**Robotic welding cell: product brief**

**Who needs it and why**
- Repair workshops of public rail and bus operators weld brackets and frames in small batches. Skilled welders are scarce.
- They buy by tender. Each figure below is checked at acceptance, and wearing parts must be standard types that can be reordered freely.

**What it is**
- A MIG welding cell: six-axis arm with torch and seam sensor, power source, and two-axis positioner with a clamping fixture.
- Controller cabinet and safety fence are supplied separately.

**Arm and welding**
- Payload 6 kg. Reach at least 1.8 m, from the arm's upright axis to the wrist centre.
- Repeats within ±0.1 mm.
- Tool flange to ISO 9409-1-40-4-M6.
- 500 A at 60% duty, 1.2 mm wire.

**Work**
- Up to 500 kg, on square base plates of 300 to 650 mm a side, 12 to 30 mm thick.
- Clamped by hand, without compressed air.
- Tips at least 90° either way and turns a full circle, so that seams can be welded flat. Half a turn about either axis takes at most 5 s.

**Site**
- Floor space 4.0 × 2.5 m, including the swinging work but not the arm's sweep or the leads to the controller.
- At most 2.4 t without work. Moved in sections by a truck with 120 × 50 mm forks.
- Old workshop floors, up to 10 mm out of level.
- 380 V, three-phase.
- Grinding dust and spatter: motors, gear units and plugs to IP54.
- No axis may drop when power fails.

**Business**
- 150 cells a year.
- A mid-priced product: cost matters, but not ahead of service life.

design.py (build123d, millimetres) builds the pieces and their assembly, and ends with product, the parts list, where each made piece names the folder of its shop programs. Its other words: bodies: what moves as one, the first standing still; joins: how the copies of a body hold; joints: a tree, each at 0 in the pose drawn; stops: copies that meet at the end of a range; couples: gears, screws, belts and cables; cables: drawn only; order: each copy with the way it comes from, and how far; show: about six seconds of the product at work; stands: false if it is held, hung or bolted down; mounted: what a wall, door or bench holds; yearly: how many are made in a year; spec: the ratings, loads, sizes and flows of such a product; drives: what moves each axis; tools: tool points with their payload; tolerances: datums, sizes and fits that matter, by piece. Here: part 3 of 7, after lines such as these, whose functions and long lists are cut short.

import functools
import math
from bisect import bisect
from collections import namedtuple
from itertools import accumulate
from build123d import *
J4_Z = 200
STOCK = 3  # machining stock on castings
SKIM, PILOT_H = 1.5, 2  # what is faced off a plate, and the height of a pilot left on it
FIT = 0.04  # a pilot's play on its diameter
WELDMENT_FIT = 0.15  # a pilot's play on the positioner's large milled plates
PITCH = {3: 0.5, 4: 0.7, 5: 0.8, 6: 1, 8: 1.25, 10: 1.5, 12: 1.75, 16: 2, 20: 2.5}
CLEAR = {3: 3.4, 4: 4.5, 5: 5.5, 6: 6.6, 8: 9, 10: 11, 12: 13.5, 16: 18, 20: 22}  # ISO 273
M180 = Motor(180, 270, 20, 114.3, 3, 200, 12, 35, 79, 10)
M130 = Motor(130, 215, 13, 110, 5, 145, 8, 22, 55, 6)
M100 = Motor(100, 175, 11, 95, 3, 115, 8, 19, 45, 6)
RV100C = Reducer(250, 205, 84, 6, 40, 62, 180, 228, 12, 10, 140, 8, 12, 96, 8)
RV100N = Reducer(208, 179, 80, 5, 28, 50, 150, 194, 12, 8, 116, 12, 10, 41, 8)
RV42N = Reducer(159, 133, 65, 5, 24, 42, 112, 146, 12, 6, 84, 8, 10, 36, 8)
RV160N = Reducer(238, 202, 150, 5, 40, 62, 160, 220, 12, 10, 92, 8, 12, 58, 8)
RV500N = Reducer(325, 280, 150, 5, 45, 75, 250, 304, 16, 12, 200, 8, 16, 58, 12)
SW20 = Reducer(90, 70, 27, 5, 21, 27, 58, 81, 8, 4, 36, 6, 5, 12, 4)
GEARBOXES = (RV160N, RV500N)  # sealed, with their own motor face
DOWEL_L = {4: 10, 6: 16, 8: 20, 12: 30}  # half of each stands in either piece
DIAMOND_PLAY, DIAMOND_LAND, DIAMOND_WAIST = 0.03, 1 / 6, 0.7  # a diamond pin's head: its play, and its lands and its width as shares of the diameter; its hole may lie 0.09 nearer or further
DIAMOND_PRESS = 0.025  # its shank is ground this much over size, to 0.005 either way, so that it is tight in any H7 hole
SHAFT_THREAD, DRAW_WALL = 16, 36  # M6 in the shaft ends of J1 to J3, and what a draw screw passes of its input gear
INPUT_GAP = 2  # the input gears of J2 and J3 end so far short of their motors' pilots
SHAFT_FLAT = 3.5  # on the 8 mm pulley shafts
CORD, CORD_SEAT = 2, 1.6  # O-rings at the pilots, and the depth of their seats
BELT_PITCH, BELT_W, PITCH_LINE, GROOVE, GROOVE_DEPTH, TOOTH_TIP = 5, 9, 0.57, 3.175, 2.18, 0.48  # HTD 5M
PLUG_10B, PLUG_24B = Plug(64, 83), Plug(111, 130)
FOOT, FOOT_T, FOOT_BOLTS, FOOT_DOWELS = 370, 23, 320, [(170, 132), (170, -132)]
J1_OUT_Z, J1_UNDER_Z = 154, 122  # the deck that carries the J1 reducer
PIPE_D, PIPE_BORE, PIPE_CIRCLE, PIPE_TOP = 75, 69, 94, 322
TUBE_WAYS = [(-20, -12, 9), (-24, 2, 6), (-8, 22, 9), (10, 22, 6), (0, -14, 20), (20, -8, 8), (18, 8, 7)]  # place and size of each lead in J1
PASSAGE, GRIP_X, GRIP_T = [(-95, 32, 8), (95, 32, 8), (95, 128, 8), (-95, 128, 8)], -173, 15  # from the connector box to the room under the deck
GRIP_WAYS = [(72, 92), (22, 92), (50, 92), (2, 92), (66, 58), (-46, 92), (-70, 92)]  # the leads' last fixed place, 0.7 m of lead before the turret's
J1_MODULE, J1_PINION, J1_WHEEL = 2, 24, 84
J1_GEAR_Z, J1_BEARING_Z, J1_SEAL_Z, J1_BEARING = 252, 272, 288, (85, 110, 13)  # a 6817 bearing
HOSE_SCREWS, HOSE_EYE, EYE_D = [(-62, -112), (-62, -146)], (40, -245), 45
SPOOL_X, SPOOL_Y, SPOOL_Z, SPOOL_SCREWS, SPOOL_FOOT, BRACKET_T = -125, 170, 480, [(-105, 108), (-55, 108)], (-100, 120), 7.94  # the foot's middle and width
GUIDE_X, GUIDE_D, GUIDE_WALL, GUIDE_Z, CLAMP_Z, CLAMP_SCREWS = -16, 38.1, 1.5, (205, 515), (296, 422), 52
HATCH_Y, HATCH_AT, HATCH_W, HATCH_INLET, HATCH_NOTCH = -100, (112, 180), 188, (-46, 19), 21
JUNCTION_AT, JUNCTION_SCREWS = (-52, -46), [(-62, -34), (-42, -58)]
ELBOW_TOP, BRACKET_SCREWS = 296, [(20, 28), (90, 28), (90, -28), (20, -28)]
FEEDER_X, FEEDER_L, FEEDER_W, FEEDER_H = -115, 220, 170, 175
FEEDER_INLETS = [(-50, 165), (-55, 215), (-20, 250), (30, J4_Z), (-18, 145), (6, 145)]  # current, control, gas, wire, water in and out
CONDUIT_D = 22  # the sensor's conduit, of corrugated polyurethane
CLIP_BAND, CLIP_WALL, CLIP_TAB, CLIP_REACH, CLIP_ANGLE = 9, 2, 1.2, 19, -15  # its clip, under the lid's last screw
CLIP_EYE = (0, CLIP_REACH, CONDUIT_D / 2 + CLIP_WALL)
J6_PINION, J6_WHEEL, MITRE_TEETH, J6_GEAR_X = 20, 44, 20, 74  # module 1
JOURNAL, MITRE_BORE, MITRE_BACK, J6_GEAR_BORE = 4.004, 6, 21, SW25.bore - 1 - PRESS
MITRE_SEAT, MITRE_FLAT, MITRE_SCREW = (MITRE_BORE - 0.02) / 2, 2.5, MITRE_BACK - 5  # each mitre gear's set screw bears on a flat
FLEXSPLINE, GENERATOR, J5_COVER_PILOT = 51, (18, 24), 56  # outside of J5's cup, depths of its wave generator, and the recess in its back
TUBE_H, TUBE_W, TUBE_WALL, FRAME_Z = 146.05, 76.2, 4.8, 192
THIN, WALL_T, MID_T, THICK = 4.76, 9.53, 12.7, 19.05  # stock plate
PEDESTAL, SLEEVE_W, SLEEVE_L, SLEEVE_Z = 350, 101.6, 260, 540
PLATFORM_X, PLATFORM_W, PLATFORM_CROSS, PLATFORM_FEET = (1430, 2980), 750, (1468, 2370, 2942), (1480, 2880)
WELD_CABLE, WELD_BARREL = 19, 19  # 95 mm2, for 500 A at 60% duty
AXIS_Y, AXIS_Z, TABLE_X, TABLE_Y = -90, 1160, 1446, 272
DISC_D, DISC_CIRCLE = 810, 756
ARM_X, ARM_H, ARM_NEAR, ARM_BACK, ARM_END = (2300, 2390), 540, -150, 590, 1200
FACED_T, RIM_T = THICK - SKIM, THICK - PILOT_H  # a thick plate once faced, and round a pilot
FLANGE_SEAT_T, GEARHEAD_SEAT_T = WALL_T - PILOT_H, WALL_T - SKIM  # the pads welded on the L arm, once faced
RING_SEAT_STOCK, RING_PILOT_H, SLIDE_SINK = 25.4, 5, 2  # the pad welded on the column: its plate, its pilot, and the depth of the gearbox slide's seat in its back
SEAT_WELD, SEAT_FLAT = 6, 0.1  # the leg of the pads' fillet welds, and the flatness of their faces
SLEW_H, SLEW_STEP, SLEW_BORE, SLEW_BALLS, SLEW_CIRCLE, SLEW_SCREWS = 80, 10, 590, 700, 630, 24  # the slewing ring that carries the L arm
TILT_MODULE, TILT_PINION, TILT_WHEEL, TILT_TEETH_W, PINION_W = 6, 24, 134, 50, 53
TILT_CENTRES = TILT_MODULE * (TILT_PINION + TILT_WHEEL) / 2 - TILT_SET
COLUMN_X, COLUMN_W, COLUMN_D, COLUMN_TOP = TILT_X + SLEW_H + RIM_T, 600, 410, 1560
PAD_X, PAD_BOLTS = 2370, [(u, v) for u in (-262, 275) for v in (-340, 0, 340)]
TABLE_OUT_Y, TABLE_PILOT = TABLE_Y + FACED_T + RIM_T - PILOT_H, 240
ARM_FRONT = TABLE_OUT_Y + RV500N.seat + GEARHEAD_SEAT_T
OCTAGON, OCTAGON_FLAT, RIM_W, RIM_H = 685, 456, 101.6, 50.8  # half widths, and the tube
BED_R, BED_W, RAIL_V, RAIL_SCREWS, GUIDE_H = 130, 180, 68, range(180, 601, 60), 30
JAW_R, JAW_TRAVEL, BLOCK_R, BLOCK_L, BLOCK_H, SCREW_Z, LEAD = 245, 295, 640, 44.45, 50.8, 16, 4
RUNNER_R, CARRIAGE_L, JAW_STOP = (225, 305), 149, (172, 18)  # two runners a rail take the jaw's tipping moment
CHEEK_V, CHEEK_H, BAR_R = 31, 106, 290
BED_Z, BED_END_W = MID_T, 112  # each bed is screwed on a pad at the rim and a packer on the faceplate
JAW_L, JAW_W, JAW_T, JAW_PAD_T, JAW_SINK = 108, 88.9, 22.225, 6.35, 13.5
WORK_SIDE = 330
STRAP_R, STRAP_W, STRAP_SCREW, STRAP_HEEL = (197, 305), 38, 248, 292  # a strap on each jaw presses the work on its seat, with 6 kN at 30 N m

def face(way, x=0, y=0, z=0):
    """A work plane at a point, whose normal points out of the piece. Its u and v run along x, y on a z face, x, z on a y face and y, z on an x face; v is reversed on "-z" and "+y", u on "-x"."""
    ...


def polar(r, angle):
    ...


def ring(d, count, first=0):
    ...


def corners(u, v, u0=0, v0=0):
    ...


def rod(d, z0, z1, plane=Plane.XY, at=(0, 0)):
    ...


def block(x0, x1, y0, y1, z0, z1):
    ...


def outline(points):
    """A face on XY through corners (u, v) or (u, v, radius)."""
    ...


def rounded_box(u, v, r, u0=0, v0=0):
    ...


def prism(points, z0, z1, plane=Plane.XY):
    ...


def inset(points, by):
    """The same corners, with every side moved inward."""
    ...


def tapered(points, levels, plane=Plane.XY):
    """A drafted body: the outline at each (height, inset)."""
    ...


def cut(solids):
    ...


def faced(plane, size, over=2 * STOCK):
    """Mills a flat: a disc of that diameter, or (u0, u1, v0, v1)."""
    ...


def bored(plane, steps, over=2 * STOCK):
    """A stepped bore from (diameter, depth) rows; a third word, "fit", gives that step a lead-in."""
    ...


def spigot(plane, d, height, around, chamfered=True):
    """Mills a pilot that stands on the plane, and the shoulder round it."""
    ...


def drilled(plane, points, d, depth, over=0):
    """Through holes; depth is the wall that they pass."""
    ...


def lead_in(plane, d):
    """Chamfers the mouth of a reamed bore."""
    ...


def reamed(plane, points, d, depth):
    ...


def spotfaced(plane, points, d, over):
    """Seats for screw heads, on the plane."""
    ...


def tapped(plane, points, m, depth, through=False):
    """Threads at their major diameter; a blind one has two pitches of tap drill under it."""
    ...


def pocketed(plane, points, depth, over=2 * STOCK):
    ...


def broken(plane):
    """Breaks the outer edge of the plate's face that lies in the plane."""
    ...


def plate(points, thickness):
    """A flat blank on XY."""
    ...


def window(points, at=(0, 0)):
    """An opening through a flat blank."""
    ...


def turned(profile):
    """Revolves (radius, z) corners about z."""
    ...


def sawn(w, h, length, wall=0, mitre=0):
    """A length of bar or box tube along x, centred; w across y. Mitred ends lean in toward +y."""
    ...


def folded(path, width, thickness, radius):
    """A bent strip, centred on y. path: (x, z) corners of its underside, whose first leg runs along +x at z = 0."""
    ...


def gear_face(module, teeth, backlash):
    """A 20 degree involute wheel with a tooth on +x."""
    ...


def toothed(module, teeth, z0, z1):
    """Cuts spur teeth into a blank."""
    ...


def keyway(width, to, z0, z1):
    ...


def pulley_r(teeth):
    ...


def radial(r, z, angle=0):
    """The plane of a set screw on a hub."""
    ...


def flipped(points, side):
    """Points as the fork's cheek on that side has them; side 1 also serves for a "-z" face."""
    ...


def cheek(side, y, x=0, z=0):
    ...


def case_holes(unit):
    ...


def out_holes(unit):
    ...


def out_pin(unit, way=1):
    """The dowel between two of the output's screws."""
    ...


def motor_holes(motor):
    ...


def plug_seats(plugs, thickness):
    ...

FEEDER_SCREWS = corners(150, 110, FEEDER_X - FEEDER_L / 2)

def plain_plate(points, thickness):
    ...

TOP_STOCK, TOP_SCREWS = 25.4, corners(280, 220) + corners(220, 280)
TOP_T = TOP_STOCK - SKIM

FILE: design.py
def make_pedestal_sleeve():  # open at both ends, on the far wall
    with BuildPart() as sleeve:
        sawn(SLEEVE_W, SLEEVE_W, SLEEVE_L, TUBE_WALL)
    return sleeve.part


def make_pedestal_cap():
    with BuildPart() as cap:
        plate(rounded_box(PEDESTAL, PEDESTAL, 2), MID_T)
        window(200)
        tapped(face("+z", z=MID_T), TOP_SCREWS, 12, MID_T, through=True)
    return cap.part


def make_pedestal_top():
    with BuildPart() as top:
        plate(rounded_box(FOOT + 4, FOOT + 4, 10), TOP_STOCK)
        window(200)
        seat, heads = face("+z", z=TOP_T), face("+z", z=TOP_T - 13)
        faced(seat, (-FOOT / 2 - 4, FOOT / 2 + 4, -FOOT / 2 - 4, FOOT / 2 + 4))
        broken(seat)
        broken(face("-z"))
        spotfaced(heads, TOP_SCREWS, 20, 13)
        drilled(heads, TOP_SCREWS, CLEAR[12], TOP_T - 13)
        tapped(seat, corners(FOOT_BOLTS, FOOT_BOLTS), 16, TOP_T, through=True)
        reamed(seat, FOOT_DOWELS, 12, TOP_T)
    return top.part


# ---- Positioner
# Column and L arm are welded with their seats on, stress relieved at 600 C, and then faced, bored and drilled on the portal mill, each in one set-up.
# The seats stay free of paint. Their pilots are only deburred: the chamfers of slewing ring and gearhead lead them in.
PAD_L, FOOT_Z = PLATFORM_X[1] - PAD_X, FRAME_Z + 2 * THICK
COLUMN_H = COLUMN_TOP - FOOT_Z
DRUM_D, DRUM_L, DRUM_T, DRUM_GAP = 860, 96, 3.04, 56  # the guard of the slewing ring's teeth; behind the skirt it is open by this angle, for the pinion
DRUM_MOUTH, DRUM_TABS, DRUM_TAB_R = 820, (54, 126, 234, 306), 452  # a lip on its mouth closes it to the arm's flange
DRUM_SCREWS = [polar(DRUM_TAB_R, angle) for angle in DRUM_TABS]
SKIRT_W, SKIRT_D, SKIRT_Z, SKIRT_H, SKIRT_T = 420, 101, 543, 476, 1.9
SKIRT_SCREWS, TAB_W = corners(SKIRT_W + 36, 290, 0, -37), 40
SKIRT_GAPS = [(-SKIRT_H, SKIRT_SCREWS[2][1] - TAB_W / 2), (SKIRT_SCREWS[2][1] + TAB_W / 2, SKIRT_SCREWS[0][1] - TAB_W / 2), (SKIRT_SCREWS[0][1] + TAB_W / 2, SKIRT_H)]  # beside its tabs
DOOR_Z, DOOR_SCREWS = 900, [(u, v) for u in (-200, 200) for v in (-420, 0, 420)]
COLUMN_PLUG_Z, COLUMN_PLUGS, WELD_SOCKET = 345, [(PLUG_24B, (-60, 0)), (PLUG_10B, (30, 0))], (130, 0)
SHIELD_AT, SHIELD_SCREWS = 1985, [(-180, 225), (-180, -225), (261, 125), (261, -125)]
PORT_Y, PORT_SCREWS = AXIS_Y + 235, corners(110, 230)
WAY_D, BRUSH_WAY = 64, (-195, -195)  # the cables pass along the tilt axis, and the weld return goes on to the brush
BRUSH_AT, BRUSH_SCREWS, BRUSH_LUG, BRUSH_PAD_SCREWS = -205, [(0, -35), (0, 35)], (0, -62), corners(56, 150)
SLIP_RING, SLIP_RING_SCREWS = (456, 340), ring(356, 8)
RING_SEAT, TONGUE, PINION_WAY = (670, 400), (380, 620), 244  # outside and bore; width and reach of the tongue that carries the gearbox, and its opening
SLEW_HOLES = ring(SLEW_CIRCLE, SLEW_SCREWS, 180 / SLEW_SCREWS)  # they straddle the column's edges
GEARBOX_SLIDE, SLIDE_SCREWS, SLIDE_PLAY = (290, 140, 125), corners(240, 190), 2  # its width, and its edges below and above the pinion; it moves so far each way
SLIDE_WINDOW, JACK_L = (296, -651, -340), 50  # width, sill and top; the jack screw's head stands on the sill
TILT_ZERO, TABLE_ZERO, POSITIONER_PIN = (240, 0), polar(260, 112.5), 8  # holes for a pin that sets each axis' zero
TABLE_LUG = (160, 45)  # the weld return
FLANGE_BOLTS, FLANGE_OPENING = ring(DISC_CIRCLE, 16, -112.5)[:11], 240
BOX_BOLTS, DRIVER_WAY = ring(DISC_CIRCLE, 16)[7:10], 28  # three more inside the arm, reached through plugged holes
CORNER_W, CORNER_Y, CORNER_BOLTS = 50, ARM_FRONT - 27, (-225, -160, 160, 225)
BOX_H = ARM_H - 2 * WALL_T
SHORT_LEG, KNEE_WAY_Y = ARM_BACK - WALL_T - ARM_NEAR, 500  # both walls of the short leg reach the back plate, and the cables pass the inner one here


def make_column_pad():
    with BuildPart() as pad:
        plate(rounded_box(PAD_L, PLATFORM_W, 6), THICK)
        window(rounded_box(300, 400, 30, 30))
        tapped(face("+z", z=THICK), PAD_BOLTS, 16, THICK, through=True)
    return pad.part


def make_column_foot():
    """It closes the column, which is open to the tilt gears, against grit from the floor."""
    with BuildPart() as foot:
        plate(rounded_box(PAD_L - 10, PLATFORM_W - 10, 25), THICK)
        drilled(face("+z", z=THICK), PAD_BOLTS, CLEAR[16], THICK)
    return foot.part


def slide_window():
    width, sill, top = SLIDE_WINDOW
    return rounded_box(width, top - sill, 10, 0, (top + sill) / 2)


def make_column_front():
    with BuildPart() as front:
        plate(corners(COLUMN_W, COLUMN_H, 0, FOOT_Z - AXIS_Z + COLUMN_H / 2), THICK)
        window(WAY_D)
        window(slide_window())
        outside = Plane((0, 0, 0), (-1, 0, 0), (0, 0, -1))
        tapped(outside, [p for p in SLEW_HOLES if abs(p[0]) < COLUMN_W / 2], 12, 2 * PITCH[12])  # the ring seat's threads run out here
        tapped(outside, DRUM_SCREWS + [(u, v + SKIRT_Z - AXIS_Z) for u, v in SKIRT_SCREWS], 6, THICK, through=True)
    return front.part


def keyhole(by=0):
    """The outline of the ring's seat, moved outward."""
    with BuildSketch() as sketch:
        Circle(RING_SEAT[0] / 2 + by)
        add(outline(rounded_box(TONGUE[0] + 2 * by, TONGUE[1] + by, 10, 0, -(TONGUE[1] + by) / 2)))
    return sketch.face()


def make_ring_seat():
    """One welded pad carries the slewing ring and, behind its tongue, the gearbox, whose seat is milled through the column's door."""
    height = RIM_T + RING_PILOT_H
    with BuildPart() as seat:
        plate(keyhole(), RING_SEAT_STOCK)
        window(RING_SEAT[1])
        window(PINION_WAY, (0, -TILT_CENTRES))
        top, rim = face("+z", z=height), face("+z", z=RIM_T)
        faced(top, 2 * math.hypot(*TONGUE))
        spigot(rim, SLEW_BORE - WELDMENT_FIT, RING_PILOT_H, SLEW_BALLS + 20, chamfered=False)
        pocketed(face("-z"), flipped(slide_window(), 1), SLIDE_SINK)
        tapped(rim, SLEW_HOLES, 12, RIM_T, through=True)
        tapped(face("+z", 0, -TILT_CENTRES, height), SLIDE_SCREWS, 16, height, through=True)
        reamed(top, [TILT_ZERO], POSITIONER_PIN, 12)
    return seat.part


def make_gearbox_slide():
    """A jack screw lifts it until the tilt gears run nearly free of backlash; four screws in slots then clamp it."""
    width, below, above = GEARBOX_SLIDE
    with BuildPart() as slide:
        plate(rounded_box(width, below + above, 10, 0, (above - below) / 2), THICK)
        window(RV160N.pilot - 2 * STOCK)
        for p in SLIDE_SCREWS:
            window(rounded_box(CLEAR[16], CLEAR[16] + 2 * SLIDE_PLAY, 8.9, *p))
        bored(face("+z", z=THICK), [(RV160N.flange + 6, SKIM), (RV160N.pilot + WELDMENT_FIT, THICK + 0.5, "fit")])
        drilled(face("+z", z=FACED_T), case_holes(RV160N), CLEAR[RV160N.case_m], FACED_T)
        tapped(face("-y", 0, -below, THICK / 2), [(0, 0)], 10, 24)
    return slide.part


def make_tilt_pinion():
    tip, pilot = TILT_MODULE * (TILT_PINION + 2) / 2, (RV160N.bore - FIT) / 2
    with BuildPart() as pinion:
        turned([(12.5, -5), (pilot - 0.5, -5), (pilot, -4.5), (pilot, 0), (tip - 1, 0), (tip, 1), (tip, PINION_W - 1), (tip - 1, PINION_W), (12.5, PINION_W)])
        toothed(TILT_MODULE, TILT_PINION, 0, PINION_W)
        heads = face("+z", z=PINION_W - 13)
        spotfaced(heads, out_holes(RV160N), 20, 13)
        drilled(heads, out_holes(RV160N), CLEAR[RV160N.out_m], PINION_W - 13)
        reamed(face("+z", z=PINION_W), out_pin(RV160N), RV160N.pin, PINION_W)
    return pinion.part


def make_column_side():
    return plain_plate(corners(COLUMN_D - THICK - WALL_T, COLUMN_H), WALL_T)


def make_column_back():
    with BuildPart() as back:
        plate(corners(COLUMN_W, COLUMN_H, 0, FOOT_Z - AXIS_Z + COLUMN_H / 2), WALL_T)
        window(rounded_box(360, 800, 30, 0, DOOR_Z - AXIS_Z))
        plug_seats([(size, (u, v + COLUMN_PLUG_Z - AXIS_Z)) for size, (u, v) in COLUMN_PLUGS], WALL_T)
        window(24.4, (WELD_SOCKET[0], WELD_SOCKET[1] + COLUMN_PLUG_Z - AXIS_Z))
        tapped(face("+z", 0, DOOR_Z - AXIS_Z, WALL_T), DOOR_SCREWS, 6, WALL_T, through=True)
    return back.part


def make_column_top():
    return plain_plate(rounded_box(COLUMN_D, COLUMN_W, 3), WALL_T)


def screwed_cover(points, screws):
    with BuildPart() as cover:
        plate(points, 1.9)
        drilled(face("+z", z=1.9), screws, CLEAR[6], 1.9)
    return cover.part


def make_column_door():
    return screwed_cover(rounded_box(440, 880, 20), DOOR_SCREWS)


def make_arm_shield():
    tabs = [p for u, v in SHIELD_SCREWS[:1:-1] for p in ((245, v - TAB_W / 2), (u + 14, v - TAB_W / 2, 6), (u + 14, v + TAB_W / 2, 6), (245, v + TAB_W / 2))]
    return screwed_cover([(-330, 245, 6), (-330, -245, 6), (245, -245, 70), *tabs, (245, 245, 70)], SHIELD_SCREWS)


def make_arm_port():
    return screwed_cover(rounded_box(140, 260, 8), PORT_SCREWS)


def make_column_skirt():
    """The guard of the tilt pinion."""
    half, radius = SKIRT_W / 2, 2
    with BuildPart() as skirt:
        folded([(-half - 34, 0), (-half, 0), (-half, SKIRT_D), (half, SKIRT_D), (half, 0), (half + 34, 0)], SKIRT_H, SKIRT_T, radius)
        cut([rod(DRUM_D + 2, SKIRT_D - 1, SKIRT_D + 4, at=(0, AXIS_Z - SKIRT_Z)), *[block(-SKIRT_W, SKIRT_W, *gap, -1, radius + SKIRT_T) for gap in SKIRT_GAPS]])
        drilled(face("+z", z=SKIRT_T), SKIRT_SCREWS, CLEAR[6] + 1, SKIRT_T)
    return skirt.part


def make_skirt_floor():
    return plain_plate(rounded_box(SKIRT_W, SKIRT_D - 1, 2.5), SKIRT_T)


def make_drum_back():
    with BuildSketch() as opening:  # it clears the ring seat's weld, and closes in on the seat beside the column
        add(keyhole(SEAT_WELD + 3))
        Rectangle(COLUMN_W, 2 * DRUM_D, mode=Mode.INTERSECT)
        add(keyhole(2))
    with BuildSketch() as blank:
        Circle(DRUM_D / 2)
        add([outline(rounded_box(56, 30, 8, DRUM_TAB_R - 14)).rotate(Axis.Z, angle) for angle in DRUM_TABS])
    with BuildPart() as back:
        plate(blank.face(), THIN)
        window(opening.face())
        drilled(face("+z", z=THIN), DRUM_SCREWS, CLEAR[6], THIN)
    return back.part


def make_drum_front():
    with BuildPart() as front:
        plate(DRUM_D, DRUM_T)
        window(DRUM_MOUTH)
    return front.part


def make_drum_ring():
    with BuildPart() as drum:
        with BuildSketch():
            Circle(DRUM_D / 2)
            Circle(DRUM_D / 2 - DRUM_T, mode=Mode.SUBTRACT)
            Polygon((0, 0), polar(DRUM_D, -90 - DRUM_GAP / 2), polar(DRUM_D, DRUM_GAP / 2 - 90), align=None, mode=Mode.SUBTRACT)
        extrude(amount=DRUM_L)
    return drum.part


def make_turntable():
    with BuildPart() as table:
        plate(DISC_D, THICK)
        window(60)
        rim, hub = face("+z", z=RIM_T), face("+z", z=THICK)
        bored(face("-z"), [(RV500N.out + WELDMENT_FIT, PILOT_H, "fit")])
        spigot(rim, TABLE_PILOT - WELDMENT_FIT, PILOT_H, DISC_D + 4)
        broken(rim)
        broken(face("-z"))
        drilled(hub, out_holes(RV500N), CLEAR[16], THICK)
        reamed(hub, out_pin(RV500N), RV500N.pin, THICK)
        tapped(rim, ring(DISC_CIRCLE, 8, 22.5), 16, RIM_T, through=True)
        reamed(rim, [TABLE_ZERO], POSITIONER_PIN, RIM_T)
        tapped(face("-z"), SLIP_RING_SCREWS, 6, 10)
    return table.part


def make_slip_ring():
    with BuildPart() as track:
        plate(SLIP_RING[0], THIN)
        window(SLIP_RING[1])
        drilled(face("+z", z=THIN), SLIP_RING_SCREWS, CLEAR[6], THIN)
    return track.part


def make_brush_pad():
    """It keeps the weld current off the arm, and so out of both axes' bearings."""
    with BuildPart() as pad:
        sawn(76.2, MID_T, 170)
        top = Plane((0, 0, MID_T / 2), (0, 1, 0), (0, 0, 1))
        drilled(top, BRUSH_PAD_SCREWS, CLEAR[6], MID_T)
        tapped(top, BRUSH_SCREWS, 6, MID_T, through=True)
    return pad.part


def make_arm_flange():
    with BuildPart() as disc:
        plate(DISC_D, THICK)
        window(FLANGE_OPENING)
        drilled(face("-z"), flipped(FLANGE_BOLTS + BOX_BOLTS, 1), CLEAR[16], THICK)
        reamed(face("-z"), [TILT_ZERO], POSITIONER_PIN, THICK)
    return disc.part


def make_flange_seat():
    """Its pilot centres the L arm in the slewing ring."""
    with BuildPart() as seat:
        plate(DISC_D, MID_T)
        window(SLEW_BALLS - 60)
        rim = face("-z", z=MID_T - FLANGE_SEAT_T)
        faced(rim.offset(PILOT_H), DISC_D + 4)
        spigot(rim, SLEW_BALLS - WELDMENT_FIT, PILOT_H, DISC_D + 4, chamfered=False)
        drilled(rim, flipped(FLANGE_BOLTS + BOX_BOLTS, 1), CLEAR[16], FLANGE_SEAT_T)
    return seat.part


def make_gearhead_seat():
    with BuildPart() as seat:
        plate(RV500N.flange + 5, MID_T)
        window(RV500N.pilot - 2 * STOCK)
        top = face("+z", z=GEARHEAD_SEAT_T)
        faced(top, RV500N.flange + 9)
        bored(top, [(RV500N.pilot + WELDMENT_FIT, GEARHEAD_SEAT_T + 0.5)])
        drilled(top, case_holes(RV500N), CLEAR[12], GEARHEAD_SEAT_T)
    return seat.part


def make_faceplate():
    with BuildPart() as disc:
        plate(DISC_D, THICK)
        window(TABLE_PILOT - 2 * STOCK)
        back, front = face("-z", z=SKIM), face("+z", z=THICK)
        faced(back, DISC_D + 4)
        bored(back, [(TABLE_PILOT, FACED_T + 0.5, "fit")])
        drilled(front, ring(DISC_CIRCLE, 8, 22.5), CLEAR[16], THICK)
        reamed(front, [TABLE_ZERO], POSITIONER_PIN, THICK)
        tapped(front, [polar(*TABLE_LUG)], 10, 12)
        tapped(front, [tuple(Vector(p).rotate(Axis.Z, 90 * k))[:2] for k in range(4) for p in PACKER_SCREWS], 10, FACED_T, through=True)
    return disc.part


def make_arm_chord():
    return plain_plate([(ARM_X[0], ARM_NEAR), (ARM_X[1], ARM_NEAR), (ARM_X[1], ARM_BACK), (ARM_END, ARM_BACK), (ARM_END, ARM_FRONT), (ARM_X[0], ARM_FRONT)], WALL_T)


def make_arm_front():
    with BuildPart() as front:
        plate(corners(ARM_X[0] - ARM_END, BOX_H, (ARM_X[0] + ARM_END) / 2 - TABLE_X), THICK)
        window(RV500N.pilot - 2 * STOCK)
        window(WAY_D, BRUSH_WAY)
        bored(face("+z", z=THICK), [(RV500N.pilot + WELDMENT_FIT, THICK + 0.5)])
        tapped(face("+z", z=THICK), case_holes(RV500N), 12, THICK, through=True)
        reamed(face("+z", z=THICK), [TABLE_ZERO], POSITIONER_PIN, THICK)
        tapped(face("+z", BRUSH_AT, 0, THICK), BRUSH_PAD_SCREWS, 6, THICK, through=True)
        window(rounded_box(340, 340, 30, SHIELD_AT - TABLE_X))
        tapped(face("+z", SHIELD_AT - TABLE_X, z=THICK), SHIELD_SCREWS, 6, THICK, through=True)
    return front.part


def make_arm_back():
    with BuildPart() as back:
        plate(corners(ARM_X[1] - ARM_END, BOX_H, (ARM_X[1] + ARM_END) / 2 - TABLE_X), WALL_T)
        window(300)
    return back.part


def make_arm_inner():
    """It runs on through the knee as a diaphragm, and so keeps the leg's bending load out of the chords' inside corners."""
    with BuildPart() as wall:
        plate(corners(SHORT_LEG, BOX_H, ARM_NEAR + SHORT_LEG / 2 - PORT_Y), WALL_T)
        window(rounded_box(80, 190, 15))
        window(WAY_D, (KNEE_WAY_Y - PORT_Y, 0))
        for u, v in BOX_BOLTS:
            window(DRIVER_WAY, (AXIS_Y - u - PORT_Y, v))
        tapped(face("+z", z=WALL_T), PORT_SCREWS, 6, WALL_T, through=True)
        tapped(face("+z", z=WALL_T), [(CORNER_Y - PORT_Y, v) for v in CORNER_BOLTS], 12, WALL_T, through=True)
    return wall.part


def make_corner_flange():  # the arm's two legs are welded as well as bolted here
    with BuildPart() as flange:
        plate(corners(CORNER_W, ARM_H, ARM_FRONT - CORNER_W / 2), THICK)
        drilled(face("+z", z=THICK), [(CORNER_Y, v) for v in CORNER_BOLTS], CLEAR[12], THICK)
    return flange.part


def make_arm_outer():
    with BuildPart() as wall:
        plate(corners(SHORT_LEG, BOX_H, ARM_NEAR + SHORT_LEG / 2), WALL_T)
        window(WAY_D, (AXIS_Y, 0))
        drilled(face("+z", z=WALL_T), [(AXIS_Y - u, v) for u, v in BOX_BOLTS], CLEAR[16], WALL_T)
    return wall.part


def make_arm_near_end():
    with BuildPart() as end:
        plate(corners(ARM_X[1] - ARM_X[0] - 2 * WALL_T, BOX_H), WALL_T)
        for v in (-205, 205):
            window([(x, y + v) for x, y in ring(36, 6)])
    return end.part


def make_arm_far_end():
    return plain_plate(corners(ARM_BACK - WALL_T - ARM_FRONT - THICK, BOX_H), WALL_T)


def make_arm_rib():
    with BuildPart() as rib:
        plate([(0, 0), (84, 0), (84, 18, 5), (26, 100, 10), (0, 100)], MID_T)
        window(34, (31, 36))
    return rib.part


# ---- Fixture; x runs outward along a slide
CORNER_R = (OCTAGON + OCTAGON_FLAT) / math.sqrt(2) - RIM_W / 2


def rim_tube(outer):
    with BuildPart() as tube:
        sawn(RIM_W, RIM_H, outer - RIM_W * math.tan(math.radians(22.5)), 3, 22.5)
    return tube.part


def make_rim_side():
    return rim_tube(2 * OCTAGON_FLAT)


def make_rim_corner():
    return rim_tube((OCTAGON - OCTAGON_FLAT) * math.sqrt(2))


def make_stay():
    with BuildPart() as stay:
        sawn(MID_T, THICK, 500)
    return stay.part


BLOCK_X = BLOCK_R + BLOCK_L / 2
BLOCK_SCREWS, BAR_SCREWS = [(BLOCK_X, -40), (BLOCK_X, 40)], [(BLOCK_X, -21), (BLOCK_X, 21)]
RAIL_HOLES = [(r, s * RAIL_V) for s in (1, -1) for r in RAIL_SCREWS]
RUNNERS = [(r, s * RAIL_V) for s in (1, -1) for r in RUNNER_R]
RUNNER_HOLES = [p for at in RUNNERS for p in corners(36, 32, *at)]
NUT_SCREWS, JAW_SCREWS = [(JAW_R - 15, -15), (JAW_R - 15, 15)], corners(30, 52, JAW_R + 25)
SCALE_SCREW = BLOCK_X
PACKER_SCREWS, BED_PAD_SCREWS = corners(170, 68, 285), [(605, -34), (605, 34)]  # between the rails and the lead nut


def make_bed_pad():
    with BuildPart() as pad:
        plate(rounded_box(RIM_W - 8, BED_W + 10, 4, OCTAGON - RIM_W / 2), BED_Z)
        tapped(face("+z", z=BED_Z), BED_PAD_SCREWS, 10, BED_Z, through=True)
    return pad.part


def make_bed_packer():
    with BuildPart() as packer:
        plate(rounded_box(230, 120, 4, 285), BED_Z)
        drilled(face("+z", z=BED_Z), PACKER_SCREWS, CLEAR[10], BED_Z)
    return packer.part


def make_slide_bed():
    side = [(BED_R, BED_W / 2, 4), (BLOCK_R + 2, BED_W / 2, 4), (BLOCK_R + 2, BED_END_W / 2, 4), (OCTAGON, BED_END_W / 2, 4)]
    with BuildPart() as bed:
        plate(side + [(u, -v, r) for u, v, r in side[::-1]], THICK)
        seat, half = face("+z", z=FACED_T), BED_W / 2 + 2
        faced(seat, (BED_R - 2, OCTAGON + 2, RAIL_V - 10, half))  # the first rail is set against this shoulder, the second is aligned by the carriage
        faced(seat, (BED_R - 2, OCTAGON + 2, -half, 11 - RAIL_V))
        faced(seat, (BLOCK_R - 10, OCTAGON + 2, -half, half))
        tapped(seat, RAIL_HOLES, 5, 13)
        tapped(face("+z", z=THICK), [JAW_STOP], 8, 13.5)
        tapped(seat, BLOCK_SCREWS, 10, FACED_T, through=True)
        drilled(face("+z", z=THICK), PACKER_SCREWS + BED_PAD_SCREWS, CLEAR[10], THICK)
    return bed.part

def make_end_block():
    with BuildPart() as end:
        sawn(BLOCK_L, BLOCK_H, 102)
        top = face("+z", z=BLOCK_H / 2)
        spotfaced(top.offset(-11), [(v, 0) for _, v in BLOCK_SCREWS], 17, 11)
        drilled(top.offset(-11), [(v, 0) for _, v in BLOCK_SCREWS], CLEAR[10], BLOCK_H - 11)
        tapped(top, [(v, 0) for _, v in BAR_SCREWS], 5, 10)
        reamed(face("-y", 0, -BLOCK_L / 2, SCREW_Z - BLOCK_H / 2), [(0, 0)], 18, BLOCK_L)
    return end.part


def make_carriage():
    with BuildPart() as carriage:
        plate(rounded_box(CARRIAGE_L, BED_W, 4, BLOCK_R - JAW_TRAVEL - CARRIAGE_L / 2), MID_T)
        faced(face("-z", z=SKIM), (BLOCK_R - JAW_TRAVEL - CARRIAGE_L - 2, BLOCK_R - JAW_TRAVEL + 2, -BED_W / 2 - 2, BED_W / 2 + 2))
        drilled(face("+z", z=MID_T), RUNNER_HOLES, CLEAR[5], MID_T)
        drilled(face("+z", z=MID_T), NUT_SCREWS, CLEAR[6], MID_T)
    return carriage.part


def make_jaw_cheek():
    return plain_plate(corners(96, CHEEK_H, JAW_R, CHEEK_H / 2), WALL_T)


def make_jaw_seat():
    with BuildPart() as seat:
        plate(rounded_box(JAW_L, 90, 3, JAW_R), MID_T)
        window(20, (STRAP_SCREW, 0))  # it stands clear of the strap's screw, which is live
        tapped(face("+z", z=MID_T), JAW_SCREWS, 8, MID_T, through=True)
        drilled(face("+z", z=MID_T), NUT_SCREWS, 13, MID_T)  # ways for the driver
    return seat.part


def make_jaw_pad():
    with BuildPart() as pad:
        sawn(JAW_W, JAW_PAD_T, JAW_L)
        top = face("+z", -JAW_R, z=JAW_PAD_T / 2)
        drilled(top, JAW_SCREWS, CLEAR[8], JAW_PAD_T)
        drilled(top, [(STRAP_SCREW, 0)], CLEAR[12], JAW_PAD_T)
    return pad.part


def make_jaw():
    """The work lies on its step, and its V centres it by a corner."""
    apex = WORK_SIDE / math.sqrt(2)
    with BuildPart() as jaw:
        sawn(JAW_W, JAW_T, JAW_L)
        top = face("+z", -JAW_R, z=JAW_T / 2)
        pocketed(top, [(apex, 0, 5.5), (apex - 54, 54, 5.5), (apex - 54, -54, 5.5)], WALL_T)
        spotfaced(top.offset(-JAW_SINK), JAW_SCREWS, 20, JAW_SINK)
        drilled(top.offset(-JAW_SINK), JAW_SCREWS, 11, JAW_T - JAW_SINK)
        tapped(top, [(STRAP_SCREW, 0)], 12, JAW_T, through=True)
    return jaw.part


def make_jaw_strap():
    """Its heel screw levels it on work from 10 to 35 thick."""
    with BuildPart() as strap:
        plate([(STRAP_R[0], -9, 4), (STRAP_R[0] + 24, -STRAP_W / 2, 10), (STRAP_R[1], -STRAP_W / 2, 6), (STRAP_R[1], STRAP_W / 2, 6), (STRAP_R[0] + 24, STRAP_W / 2, 10), (STRAP_R[0], 9, 4)], THICK)
        drilled(face("+z", z=THICK), [(STRAP_SCREW, 0)], CLEAR[12], THICK)
        tapped(face("+z", z=THICK), [(STRAP_HEEL, 0)], 10, THICK, through=True)
    return strap.part


def make_screw_guard():
    with BuildPart() as guard:
        plate(rounded_box(OCTAGON - 5 - BAR_R, 60, 3, (OCTAGON - 5 + BAR_R) / 2), THIN)
        drilled(face("+z", z=THIN), BAR_SCREWS, CLEAR[5], THIN)
        tapped(face("+z", z=THIN), [(SCALE_SCREW, 0)], 4, THIN, through=True)
    return guard.part


SCALE_R, SCALE_L, SCALE_W = BAR_R + 3, 380, 28
TICKS = [(10 * k, 14 if k % 5 == 0 else 8) for k in range(1, 36)]


def make_scale():
    with BuildPart() as strip:
        plate(corners(SCALE_L, SCALE_W, SCALE_L / 2), 0.91)
        window(CLEAR[4], (SCALE_SCREW - SCALE_R, 0))
        cut([block(u - 0.15, u + 0.15, 2 - SCALE_W / 2, 2 - SCALE_W / 2 + length, 0.61, 1) for u, length in TICKS])
    return strip.part


# ---- Bought drives. A motor's flange lies on z = 0, its shaft points to +z and its sockets to +x
BRAKE_FROM, ENCODER_FROM = 0.58, 0.8  # of a motor's length


def octagon(motor):
    flat, cross = motor.frame / 2, (motor.circle / 2 - 0.75 * motor.m - 1) * math.sqrt(2) - motor.frame / 2
    return [p for a, b in ((1, 1), (-1, 1), (-1, -1), (1, -1)) for p in ((a * flat, b * cross), (a * cross, b * flat))[::a * b]]


def socket_at(motor, encoder=False):
    """Where a lead leaves its plug."""
    return 0.68 * motor.frame, 0, -(0.9 if encoder else 0.69) * motor.length


def make_stator(motor):
    end = -BRAKE_FROM * motor.length
    with BuildPart() as stator:
        add(prism(rounded_box(motor.frame, motor.frame, motor.frame / 9), -motor.flange, 0))
        add([prism(octagon(motor), end, -motor.flange), rod(motor.pilot - FIT, 0, motor.pilot_h)])
        cut([block(-0.03 * motor.frame + u, 0.03 * motor.frame + u, 0.48 * motor.frame, motor.frame, end + 6, -motor.flange - 6).rotate(Axis.Z, a) for a in (0, 90, 180, 270) for u in (-0.11 * motor.frame, 0, 0.11 * motor.frame)])
        cut([rod(motor.shaft + 0.1, end, motor.pilot_h), rod(0.45 * motor.frame + 1, end + 0.06 * motor.length, -motor.flange - 0.05 * motor.length)])
        drilled(face("+z"), motor_holes(motor), CLEAR[motor.m], motor.flange)
    return stator.part


def make_brake(motor):
    top, end = -BRAKE_FROM * motor.length, -ENCODER_FROM * motor.length
    with BuildPart() as brake:
        add([prism(inset(octagon(motor), 0.02 * motor.frame), end, top), rod(0.24 * motor.frame, 0, socket_at(motor)[0], face("+x", z=socket_at(motor)[2]))])
        cut([rod(motor.shaft + 0.1, end, top), rod(0.6 * motor.frame + 1, top - 0.14 * motor.length, top - 0.08 * motor.length)])
    return brake.part


def make_encoder(motor):
    top, r, edge = -ENCODER_FROM * motor.length, 0.39 * motor.frame, 0.05 * motor.frame
    with BuildPart() as encoder:
        turned([(0, -motor.length), (r - edge, -motor.length), (r, edge - motor.length), (r, top), (0, top)])
        add(rod(0.18 * motor.frame, 0, socket_at(motor)[0], face("+x", z=socket_at(motor, True)[2])))
        cut([rod(motor.shaft + 0.1, top - 0.06 * motor.length, top), rod(0.45 * motor.frame + 1, top - 0.12 * motor.length, top - 0.06 * motor.length)])
    return encoder.part


def make_rotor(motor):
    """Shaft and key, magnet drum, brake disc and code disc"""
    size, length = motor.frame, motor.length
    with BuildPart() as rotor:
        add(rod(motor.shaft, -(ENCODER_FROM + 0.1) * length, motor.shaft_len))
        add([rod(0.45 * size, -(BRAKE_FROM - 0.06) * length + 0.1, -motor.flange - 0.05 * length - 0.1), rod(0.6 * size, -(BRAKE_FROM + 0.13) * length, -(BRAKE_FROM + 0.09) * length), rod(0.45 * size, -(ENCODER_FROM + 0.1) * length, -(ENCODER_FROM + 0.08) * length)])
        if motor.key:
            add(block(0, motor.shaft / 2 + 2.5, -motor.key / 2, motor.key / 2, 0.38 * motor.shaft_len, motor.shaft_len - 2))
        else:
            cut(block(SHAFT_FLAT, motor.shaft, -motor.shaft, motor.shaft, 0.38 * motor.shaft_len, motor.shaft_len))
        if motor in (M130, M100):
            cut(rod(6, motor.shaft_len - SHAFT_THREAD, motor.shaft_len))
    return rotor.part


def make_case(unit):
    """A reducer's fixed ring with its pins or teeth. The output face is z = 0"""
    inner, rib, pilot, back = unit.out / 2 + 0.03, 0.47 * unit.out, (unit.pilot - FIT) / 2, -unit.length
    with BuildPart() as case:
        turned([(inner, -unit.gap), (pilot, -unit.gap), (pilot, -unit.flange_at), (unit.flange / 2, -unit.flange_at), (unit.flange / 2, -unit.seat), (pilot, -unit.seat), (pilot, back + 0.5), (pilot - 0.5, back), (inner, back),
                (inner, 0.7 * back), (rib, 0.7 * back), (rib, 0.55 * back), (inner, 0.55 * back)])
        drilled(face("+z", z=-unit.flange_at), case_holes(unit), unit.case_m if unit is RV160N else CLEAR[unit.case_m], unit.seat - unit.flange_at)
        if unit in GEARBOXES:
            add(rod(max(unit.out + 1, M180.circle + 26), back, back + 28))
            cut([rod(M180.pilot, back, back + 4), rod(unit.bore, back, back + 28), *[rod(M180.m, back, back + 22, at=p) for p in motor_holes(M180)]])
    return case.part


def make_output(unit):
    r, rib, back, bore = (unit.out - FIT) / 2, 0.47 * unit.out - 0.1, -unit.length, unit.bore / 2
    end = back + (29 if unit in GEARBOXES else 1)
    input_seat = [] if unit in (RV100N, RV42N) else [(bore, 0.3 * back - 0.05), (bore + 2, 0.3 * back - 0.05), (bore + 2, 0.15 * back + 0.05), (bore, 0.15 * back + 0.05)]
    with BuildPart() as output:
        turned([(bore, 0), (r - 0.5, 0), (r, -0.5), (r, 0.55 * back + 0.05), (rib, 0.55 * back + 0.05), (rib, 0.7 * back - 0.05), (r, 0.7 * back - 0.05), (r, end), (bore, end), *input_seat])
        output_holes(unit)
        if unit is RV100C:  # the gaps between its cranks, by which the grease sinks to the drain
            drilled(face("+z"), ring(108, 3, 30), 5, unit.length)
    return output.part


def output_holes(unit):
    cut([rod(unit.out_m, -2.2 * unit.out_m, 0, at=p) for p in out_holes(unit)])
    reamed(face("+z"), out_pin(unit), unit.pin, DOWEL_L[unit.pin] / 2 + 0.5)


def make_cup_case():
    """Of J5's short cup unit: the crossed roller bearing's outer ring and the circular spline"""
    inner, pilot, flange, spline = SW20.out / 2 + 0.03, (SW20.pilot - FIT) / 2, SW20.flange / 2, FLEXSPLINE / 2 + 0.1
    with BuildPart() as case:
        turned([(inner, -SW20.gap), (pilot, -SW20.gap), (pilot, -SW20.flange_at), (flange, -SW20.flange_at), (flange, -SW20.seat), (J5_COVER_PILOT / 2, -SW20.seat), (J5_COVER_PILOT / 2, 1.5 - SW20.seat), (spline, 1.5 - SW20.seat),
                (spline, -GENERATOR[0]), (inner, -GENERATOR[0]), (inner, -12), (inner - 1.5, -12), (inner - 1.5, -8), (inner, -8)])
        drilled(face("+z", z=-SW20.flange_at), case_holes(SW20), CLEAR[SW20.case_m], SW20.seat - SW20.flange_at)
    return case.part


def make_cup_output():
    """The output flange, tapped blind, with the flexspline's cup"""
    r, cup, rim = (SW20.out - FIT) / 2, FLEXSPLINE / 2, -GENERATOR[1] - 0.5
    with BuildPart() as output:
        turned([(SW20.bore / 2, 0), (r - 0.5, 0), (r, -0.5), (r, -7.95), (r - 1.5, -7.95), (r - 1.5, -12.05), (r, -12.05), (r, -14), (cup, -14), (cup, rim), (cup - 1, rim), (cup - 1, -13), (SW20.bore / 2, -13)])
        output_holes(SW20)
    return output.part


def make_input_gear(unit, motor, motor_at):
    """The loose input gear of J2 or J3. It is keyed on the motor's shaft and drawn against its end; its shank runs in the lip seal. Its teeth aren't drawn"""
    r, back, shaft_end = (unit.bore - 1) / 2, motor.pilot_h + INPUT_GAP - motor_at, motor.shaft_len - motor_at
    with BuildPart() as gear:
        turned([(5.5, -4), (r - 1.5, -4), (r, -8), (r, back + 0.5), (r - 0.5, back), (motor.shaft / 2, back), (motor.shaft / 2, shaft_end), (CLEAR[6] / 2, shaft_end), (CLEAR[6] / 2, shaft_end + DRAW_WALL), (5.5, shaft_end + DRAW_WALL)])
        keyway(motor.key, motor.shaft / 2 + 2.8, back, shaft_end)
    return gear.part


def make_input(unit, d, reach, hollow=0, motor=None, motor_at=0):
    """Input gear or wave generator: its stub is d across and ends at depth reach"""
    r, back = unit.bore / 2 - 0.05, -unit.length
    step, nose = 0.35 * back if motor else back, -7 if unit in GEARBOXES else -2
    with BuildPart() as shaft:
        turned([(hollow / 2, nose), (r, nose), (r, 0.15 * back), (r + 2, 0.15 * back), (r + 2, 0.3 * back), (r, 0.3 * back), (r, step), (d / 2, step), (d / 2, 0.5 - reach), (d / 2 - 0.5, -reach), (hollow / 2, -reach)])
        if motor:
            cut(rod(motor.shaft, -reach, motor.shaft_len - motor_at + 1))
            keyway(motor.key, motor.shaft / 2 + 2.8, -reach, motor.shaft_len - motor_at + 1)
    return shaft.part


def make_centre_gear():
    top = J1_OUT_Z - J1_GEAR_Z
    with BuildPart() as gear:
        add(make_input(RV100C, RV100C.bore - 1, -top + 2, PIPE_D + 3))
        add(Solid.extrude(gear_face(J1_MODULE, J1_WHEEL, 0.12), (0, 0, 16)).moved(Pos(0, 0, top - 17)))
        add([rod(92, top - 17, J1_OUT_Z - J1_BEARING_Z), rod(J1_BEARING[0], top - 17, J1_OUT_Z - J1_BEARING_Z - J1_BEARING[2])])
        cut(rod(PIPE_D + 3, J1_OUT_Z - J1_SEAL_Z, 0))
    return gear.part


def make_inner_race():
    """Of the slewing ring, whose outer race has its face on z = 0; its balls are drawn as a rib"""
    r, bore, top = SLEW_BALLS / 2 - 0.05, SLEW_BORE / 2, -SLEW_STEP
    with BuildPart() as race:
        turned([(bore + 1, -SLEW_H), (r, -SLEW_H), (r, -50), (r + 8, -50), (r + 8, -30), (r, -30), (r, top), (bore, top), (bore, 1 - SLEW_H)])
        spotfaced(face("+z", z=top - 13), SLEW_HOLES, 20, 13)
        drilled(face("+z", z=top), SLEW_HOLES, CLEAR[12], SLEW_H)
    return race.part


def make_outer_race():
    r, rim, back = SLEW_BALLS / 2, TILT_MODULE * (TILT_WHEEL - 2.5) / 2 - 0.5, SLEW_STEP - SLEW_H
    with BuildPart() as race:
        add([Solid.extrude(gear_face(TILT_MODULE, TILT_WHEEL, 0.03 * TILT_MODULE), (0, 0, TILT_TEETH_W)).moved(Pos(0, 0, back)), rod(2 * rim, back + TILT_TEETH_W, 0)])
        cut([rod(2 * r, back, 0), rod(2 * r + 16, -50.05, -29.95), *[rod(16, -30, 0, at=p) for p in ring(DISC_CIRCLE, 16)]])
        lead_in(face("+z"), SLEW_BALLS)
    return race.part


def make_mitre_gear():
    """Module 1; its apex is the origin"""
    pitch = MITRE_TEETH / 2
    teeth = [polar(r, 360 * k / MITRE_TEETH + s * math.degrees(w / r)) for k in range(MITRE_TEETH) for r, w, s in ((8.3, 0.8, -1), (pitch, 0.68, -1), (11.3, 0.25, -1), (11.3, 0.25, 1), (pitch, 0.68, 1), (8.3, 0.8, 1))]
    with BuildPart() as gear:
        add(Solid.make_loft([Wire.make_polygon([(f * u, f * v, f * pitch) for u, v in teeth]) for f in (0.75, 1)], ruled=True))
        add(rod(13, pitch, MITRE_BACK))
        cut([rod(MITRE_BORE, 0, MITRE_BACK), rod(3, -5, 1, radial(6.5, MITRE_SCREW))])
    return gear.part


def make_belt(big, small, centres):
    """Its teeth aren't drawn"""
    def loop(add_on):
        a, b = pulley_r(big) + add_on, pulley_r(small) + add_on
        lean = 90 - math.degrees(math.asin((a - b) / centres))
        (p, q), (u, v) = polar(a, lean), polar(b, lean)
        return Face(Wire([Edge.make_three_point_arc((p, q), (-a, 0), (p, -q)), Edge.make_line((p, -q), (centres + u, -v)), Edge.make_three_point_arc((centres + u, -v), (centres + b, 0), (centres + u, v)), Edge.make_line((centres + u, v), (p, q))]))
    with BuildPart() as belt:
        extrude(loop(1.8) - loop(0), BELT_W / 2, both=True)
    return belt.part


def make_turned(profile):
    with BuildPart() as piece:
        turned(profile)
    return piece.part


def make_ring(bore, outer, width):
    return make_turned([(bore / 2, 0), (outer / 2, 0), (outer / 2, width), (bore / 2, width)])


def make_race(bore, outer, width, inner):
    split = round(bore + 0.325 * (outer - bore), 1)
    return make_ring(bore, split, width) if inner else make_ring(split + 0.1, outer, width)


def make_lip_seal(bore, outer, width):
    r, far = bore / 2, outer / 2
    return make_turned([(r + 1.5, 0), (far, 0), (far, width), (far - 1.5, width), (far - 1.5, 1.5), (r + 2.5, 1.5), (r + 1.5, width - 1), (r - 0.2, width - 2)])


def make_o_ring(bore):
    with BuildPart() as o_ring:
        Torus((bore + CORD) / 2, CORD / 2)
    return o_ring.part


# ---- Standard fasteners
CAP_HEAD = {3: 5.5, 4: 7, 5: 8.5, 6: 10, 8: 13, 10: 16, 12: 18, 16: 24}
KEY = {3: 2.5, 4: 3, 5: 4, 6: 5, 8: 6, 10: 8, 12: 10, 16: 14}
BUTTON_HEAD = {4: (7.6, 2.2, 2.5), 5: (9.5, 2.75, 3), 6: (10.5, 3.3, 4)}
SET_KEY = {3: 1.5, 4: 2, 5: 2.5, 6: 3, 8: 4, 16: 8}


def hexagon(flats, z0, z1):
    return prism(ring(flats / math.cos(math.radians(30)), 6), z0, z1)


@functools.cache
def make_screw(standard, m, length):
    shank = [(0, -length), (0.42 * m, -length), (m / 2, 0.08 * m - length), (m / 2, 0)]
    with BuildPart() as screw:
        if standard == "ISO4762":
            r = CAP_HEAD[m] / 2
            turned(shank + [(r, 0), (r, 0.9 * m), (r - 0.09 * m, m), (0, m)])
            cut(hexagon(KEY[m], 0.45 * m, m))
        elif standard == "ISO7380":
            d, h, key = BUTTON_HEAD[m]
            turned(shank + [(d / 2, 0), (d / 2, 0.15 * h), (0.45 * d, 0.4 * h), (0.21 * d + 0.3, h), (0, h)])
            cut(hexagon(key, 0.35 * h, h))
        elif standard == "ISO4017":
            turned(shank + [(0, 0)])
            add(hexagon(1.5 * m, 0, 0.625 * m))
        else:
            turned(shank + [(0, 0)])
            if standard == "ISO4026":
                cut(hexagon(SET_KEY[m], -0.5 * m, 0))
    return screw.part


def make_nut(m, height):
    with BuildPart() as nut:
        add(hexagon(1.5 * m, 0, height))
        cut(rod(m, 0, height))
    return nut.part


def make_dowel(d, length):
    return make_turned([(0, 0), (0.4 * d, 0), (d / 2, 0.1 * d), (d / 2, length - 0.1 * d), (0.4 * d, length), (0, length)])


def make_diamond_pin(d):
    """It clocks a piece that a pilot or a round dowel centres. The shank, below z = 0, is pressed in; the head bears on two lands across y and is relieved along x, toward that centre"""
    r, head, half, lead = (d + DIAMOND_PRESS) / 2, (d - DIAMOND_PLAY) / 2, DOWEL_L[d] / 2, 0.1 * d
    land, waist = DIAMOND_LAND * r, DIAMOND_WAIST * r
    with BuildPart() as pin:
        turned([(0, -half), (r - lead, -half), (r, lead - half), (r, -0.5), (head, -0.5), (head, half - 2 * lead), (head - lead, half), (0, half)])
        cut([prism([(s * land, r), (s * waist, 0), (s * land, -r), (s * d, -r), (s * d, r)], -0.5, half) for s in (1, -1)])
    return pin.part


def make_anchor():  # its length in the floor isn't drawn
    with BuildPart() as anchor:
        add([rod(12, 0, 42), rod(24, THICK, THICK + 2.5), hexagon(18, THICK + 2.5, THICK + 13)])
    return anchor.part


def make_eye_bolt():
    with BuildPart() as bolt:
        turned([(0, -20.5), (5, -20.5), (6, -19.5), (6, 0), (15, 0), (15, 4), (9, 10), (0, 10)])
        add(Solid.make_torus(21, 6, face("-y", z=27)))
    return bolt.part


# ---- Bought fittings
def make_heavy_plug(size):
    hood = size.insert + 10
    with BuildPart() as plug:
        add([prism(rounded_box(44, size.screws + 11, 4), 0, 4), prism(rounded_box(34, size.insert, 3), -18, 0), prism(rounded_box(43, hood - 1, 5), 4, 28), tapered(rounded_box(45, hood, 6), [(28, 0), (60, 0), (76, 4)]), rod(34, 76, 90)])
        drilled(face("+z", z=4), corners(32, size.screws), CLEAR[4], 4)
    return plug.part


def make_panel_fitting(d, height):
    """A lamp, socket or coupling with a threaded stem."""
    return make_turned([(0, -18), (d / 2, -18), (d / 2, 0), (d / 2 + 2, 0), (d / 2 + 2, height - 3), (d / 2 - 1, height), (0, height)])


def make_tube_clamp():
    with BuildPart() as clamp:
        add(prism(rounded_box(68, 20, 3), 0, 46))
        cut(rod(GUIDE_D, -10, 10, face("-y", z=23)))
        drilled(face("+z", z=46), [(-CLAMP_SCREWS / 2, 0), (CLAMP_SCREWS / 2, 0)], CLEAR[5], 46)
    return clamp.part


def make_hose_clip():
    r = GUIDE_D / 2
    with BuildPart() as clip:
        add([make_ring(GUIDE_D, GUIDE_D + 1.6, 9), block(r + 0.2, r + 8, -8, 8, 0, 9), rod(7, 8, 13, face("-y", r + 4.5, 0, 4.5))])
    return clip.part


def make_conduit_clip():
    eye, half = face("+x", *CLIP_EYE), CLIP_BAND / 2
    with BuildPart() as clip:
        add([rod(CONDUIT_D + 2 * CLIP_WALL, -half - CLIP_WALL, half + CLIP_WALL, eye), block(-half, half, -half, CLIP_REACH - 1, 0, CLIP_TAB)])
        cut(rod(CONDUIT_D, -CLIP_BAND, CLIP_BAND, eye))
        drilled(face("+z", z=CLIP_TAB), [(0, 0)], CLEAR[4], CLIP_TAB)
    return clip.part


def make_grommet():
    r = EYE_D / 2
    return make_turned([(r - 4, -3), (r + 3, -3), (r + 3, 0), (r, 0), (r, BRACKET_T), (r + 3, BRACKET_T), (r + 3, BRACKET_T + 3), (r - 4, BRACKET_T + 3)])


def make_cable_bush(bore, hole, length):
    """A rubber sleeve, 0.6 tight in its hole."""
    r = hole / 2 + 0.3
    return make_turned([(bore / 2 + 0.6, 0), (r - 0.6, 0), (r, 0.6), (r, length - 0.6), (r - 0.6, length), (bore / 2 + 0.6, length), (bore / 2, length - 0.6), (bore / 2, 0.6)])


def make_harness_bush():
    """Its tab closes the notch in the elbow cover."""
    with BuildPart() as bush:
        add([make_cable_bush(20, 28, 20), block(-HATCH_NOTCH / 2 - 0.3, HATCH_NOTCH / 2 + 0.3, -HATCH_INLET[1], -10.5, 1, 12)])
    return bush.part


def make_cable_grip():
    with BuildPart() as grip:
        plate(inset(PASSAGE, -2.4), GRIP_T)
        for at, (_, _, d) in zip(GRIP_WAYS, TUBE_WAYS):
            window(d, at)
    return grip.part


def make_hole_plug():
    r = DRIVER_WAY / 2 + 0.5
    return make_turned([(r - 4, -8), (r - 1, -8), (r, -6), (r, 0), (r + 2, 0), (r + 1, 1), (0, 1), (0, -1), (r - 4, -1)])


def make_end_cap(d, width):
    """A rubber-covered steel cup, 0.2 tight in its bore."""
    r = d / 2 + 0.1
    return make_turned([(0, 0), (r, 0), (r, width - 0.5), (r - 0.5, width), (r - 1.5, width), (r - 1.5, 1.2), (0, 1.2)])


def make_beam_plug():
    with BuildPart() as plug:
        plate(rounded_box(TUBE_W - 5.4, RIM_H - 5.4, 3.3), 15)
        window(WELD_CABLE + 2)
    return plug.part


def make_drum_seal():
    """An edge trim, pushed on the drum's mouth, which it grips; its greased lip wipes the arm's flange."""
    mouth, lip, grip = DRUM_MOUTH / 2, DISC_D / 2 - 0.8, 0.5
    return make_turned([(lip, 0), (mouth - 2, -1.5), (mouth + 6, -1.5), (mouth + 6, grip), (mouth + grip, grip), (mouth + grip, DRUM_T - grip), (mouth + 6, DRUM_T - grip), (mouth + 6, DRUM_T + 1.5), (mouth - 2, DRUM_T + 1.5), (lip, DRUM_T)])


def make_jaw_bush():
    return make_turned([(4.1, -8), (5.45, -8), (5.45, 0), (9.9, 0), (9.9, 2), (4.1, 2)])


def make_lug(m, barrel):
    """A cable lug; its lead leaves along +x."""
    thick = round(barrel / 5)
    with BuildPart() as lug:
        plate(rounded_box(4 * m, 2.2 * m, m, 0.9 * m), thick)
        add(rod(barrel, 2 * m, 5.5 * m, face("+x", z=barrel / 2 + 0.5)))
        window(m + 0.4)
    return lug.part


def make_earth_clamp():
    return make_turned([(0, -50), (9, -50), (9, -30), (30, -30), (30, 0), (0, 0)])


def make_spool():
    with BuildPart() as spool:
        turned([(0, 0), (40, 0), (40, 5), (48, 5), (48, 8), (142, 8), (142, 12), (125, 12), (125, 92), (142, 92), (142, 96), (30, 96), (30, 104), (0, 104)])
        cut([rod(8, 0, 16, at=(u, 0)) for u in (-22, 22)])
    return spool.part


def make_spool_cover():
    return make_turned([(40, 3), (150, 3), (150, 100), (143, 106), (0, 106), (0, 104), (142, 104), (148, 99), (148, 5), (40, 5)])


def make_feeder():
    back, low = FEEDER_X - FEEDER_L, ELBOW_TOP - FEEDER_H
    with BuildPart() as feeder:
        add(prism(rounded_box(FEEDER_W, FEEDER_H, 8, 0, low + FEEDER_H / 2), back, FEEDER_X, face("+x")))
        add([rod(d, FEEDER_X, FEEDER_X + h, face("+x"), at) for d, h, at in ((44, 26, (0, J4_Z)), (16, 18, (-50, 250)), (16, 18, (50, 250)))])
        add([rod(d, back - 16, back, face("+x"), at) for d, at in zip((28, 16, 14, 18, 14, 14), FEEDER_INLETS)])
        cut([prism(rounded_box(80, 7, 3, FEEDER_X - 75, low + 40 + 18 * k), -2, 1, cheek(-1, s * FEEDER_W / 2).offset(0 if s > 0 else 1)) for s in (1, -1) for k in range(6)])
        cut([rod(6, ELBOW_TOP - 14, ELBOW_TOP, at=p) for p in FEEDER_SCREWS])
    return feeder.part


def make_junction():
    with BuildPart() as junction:
        add(prism(rounded_box(32, 36, 5, *JUNCTION_AT), 0, 32))
        cut([rod(9, 4, 34, at=p) for p in JUNCTION_SCREWS])
        drilled(face("+z", z=4), JUNCTION_SCREWS, CLEAR[4], 4)
    return junction.part
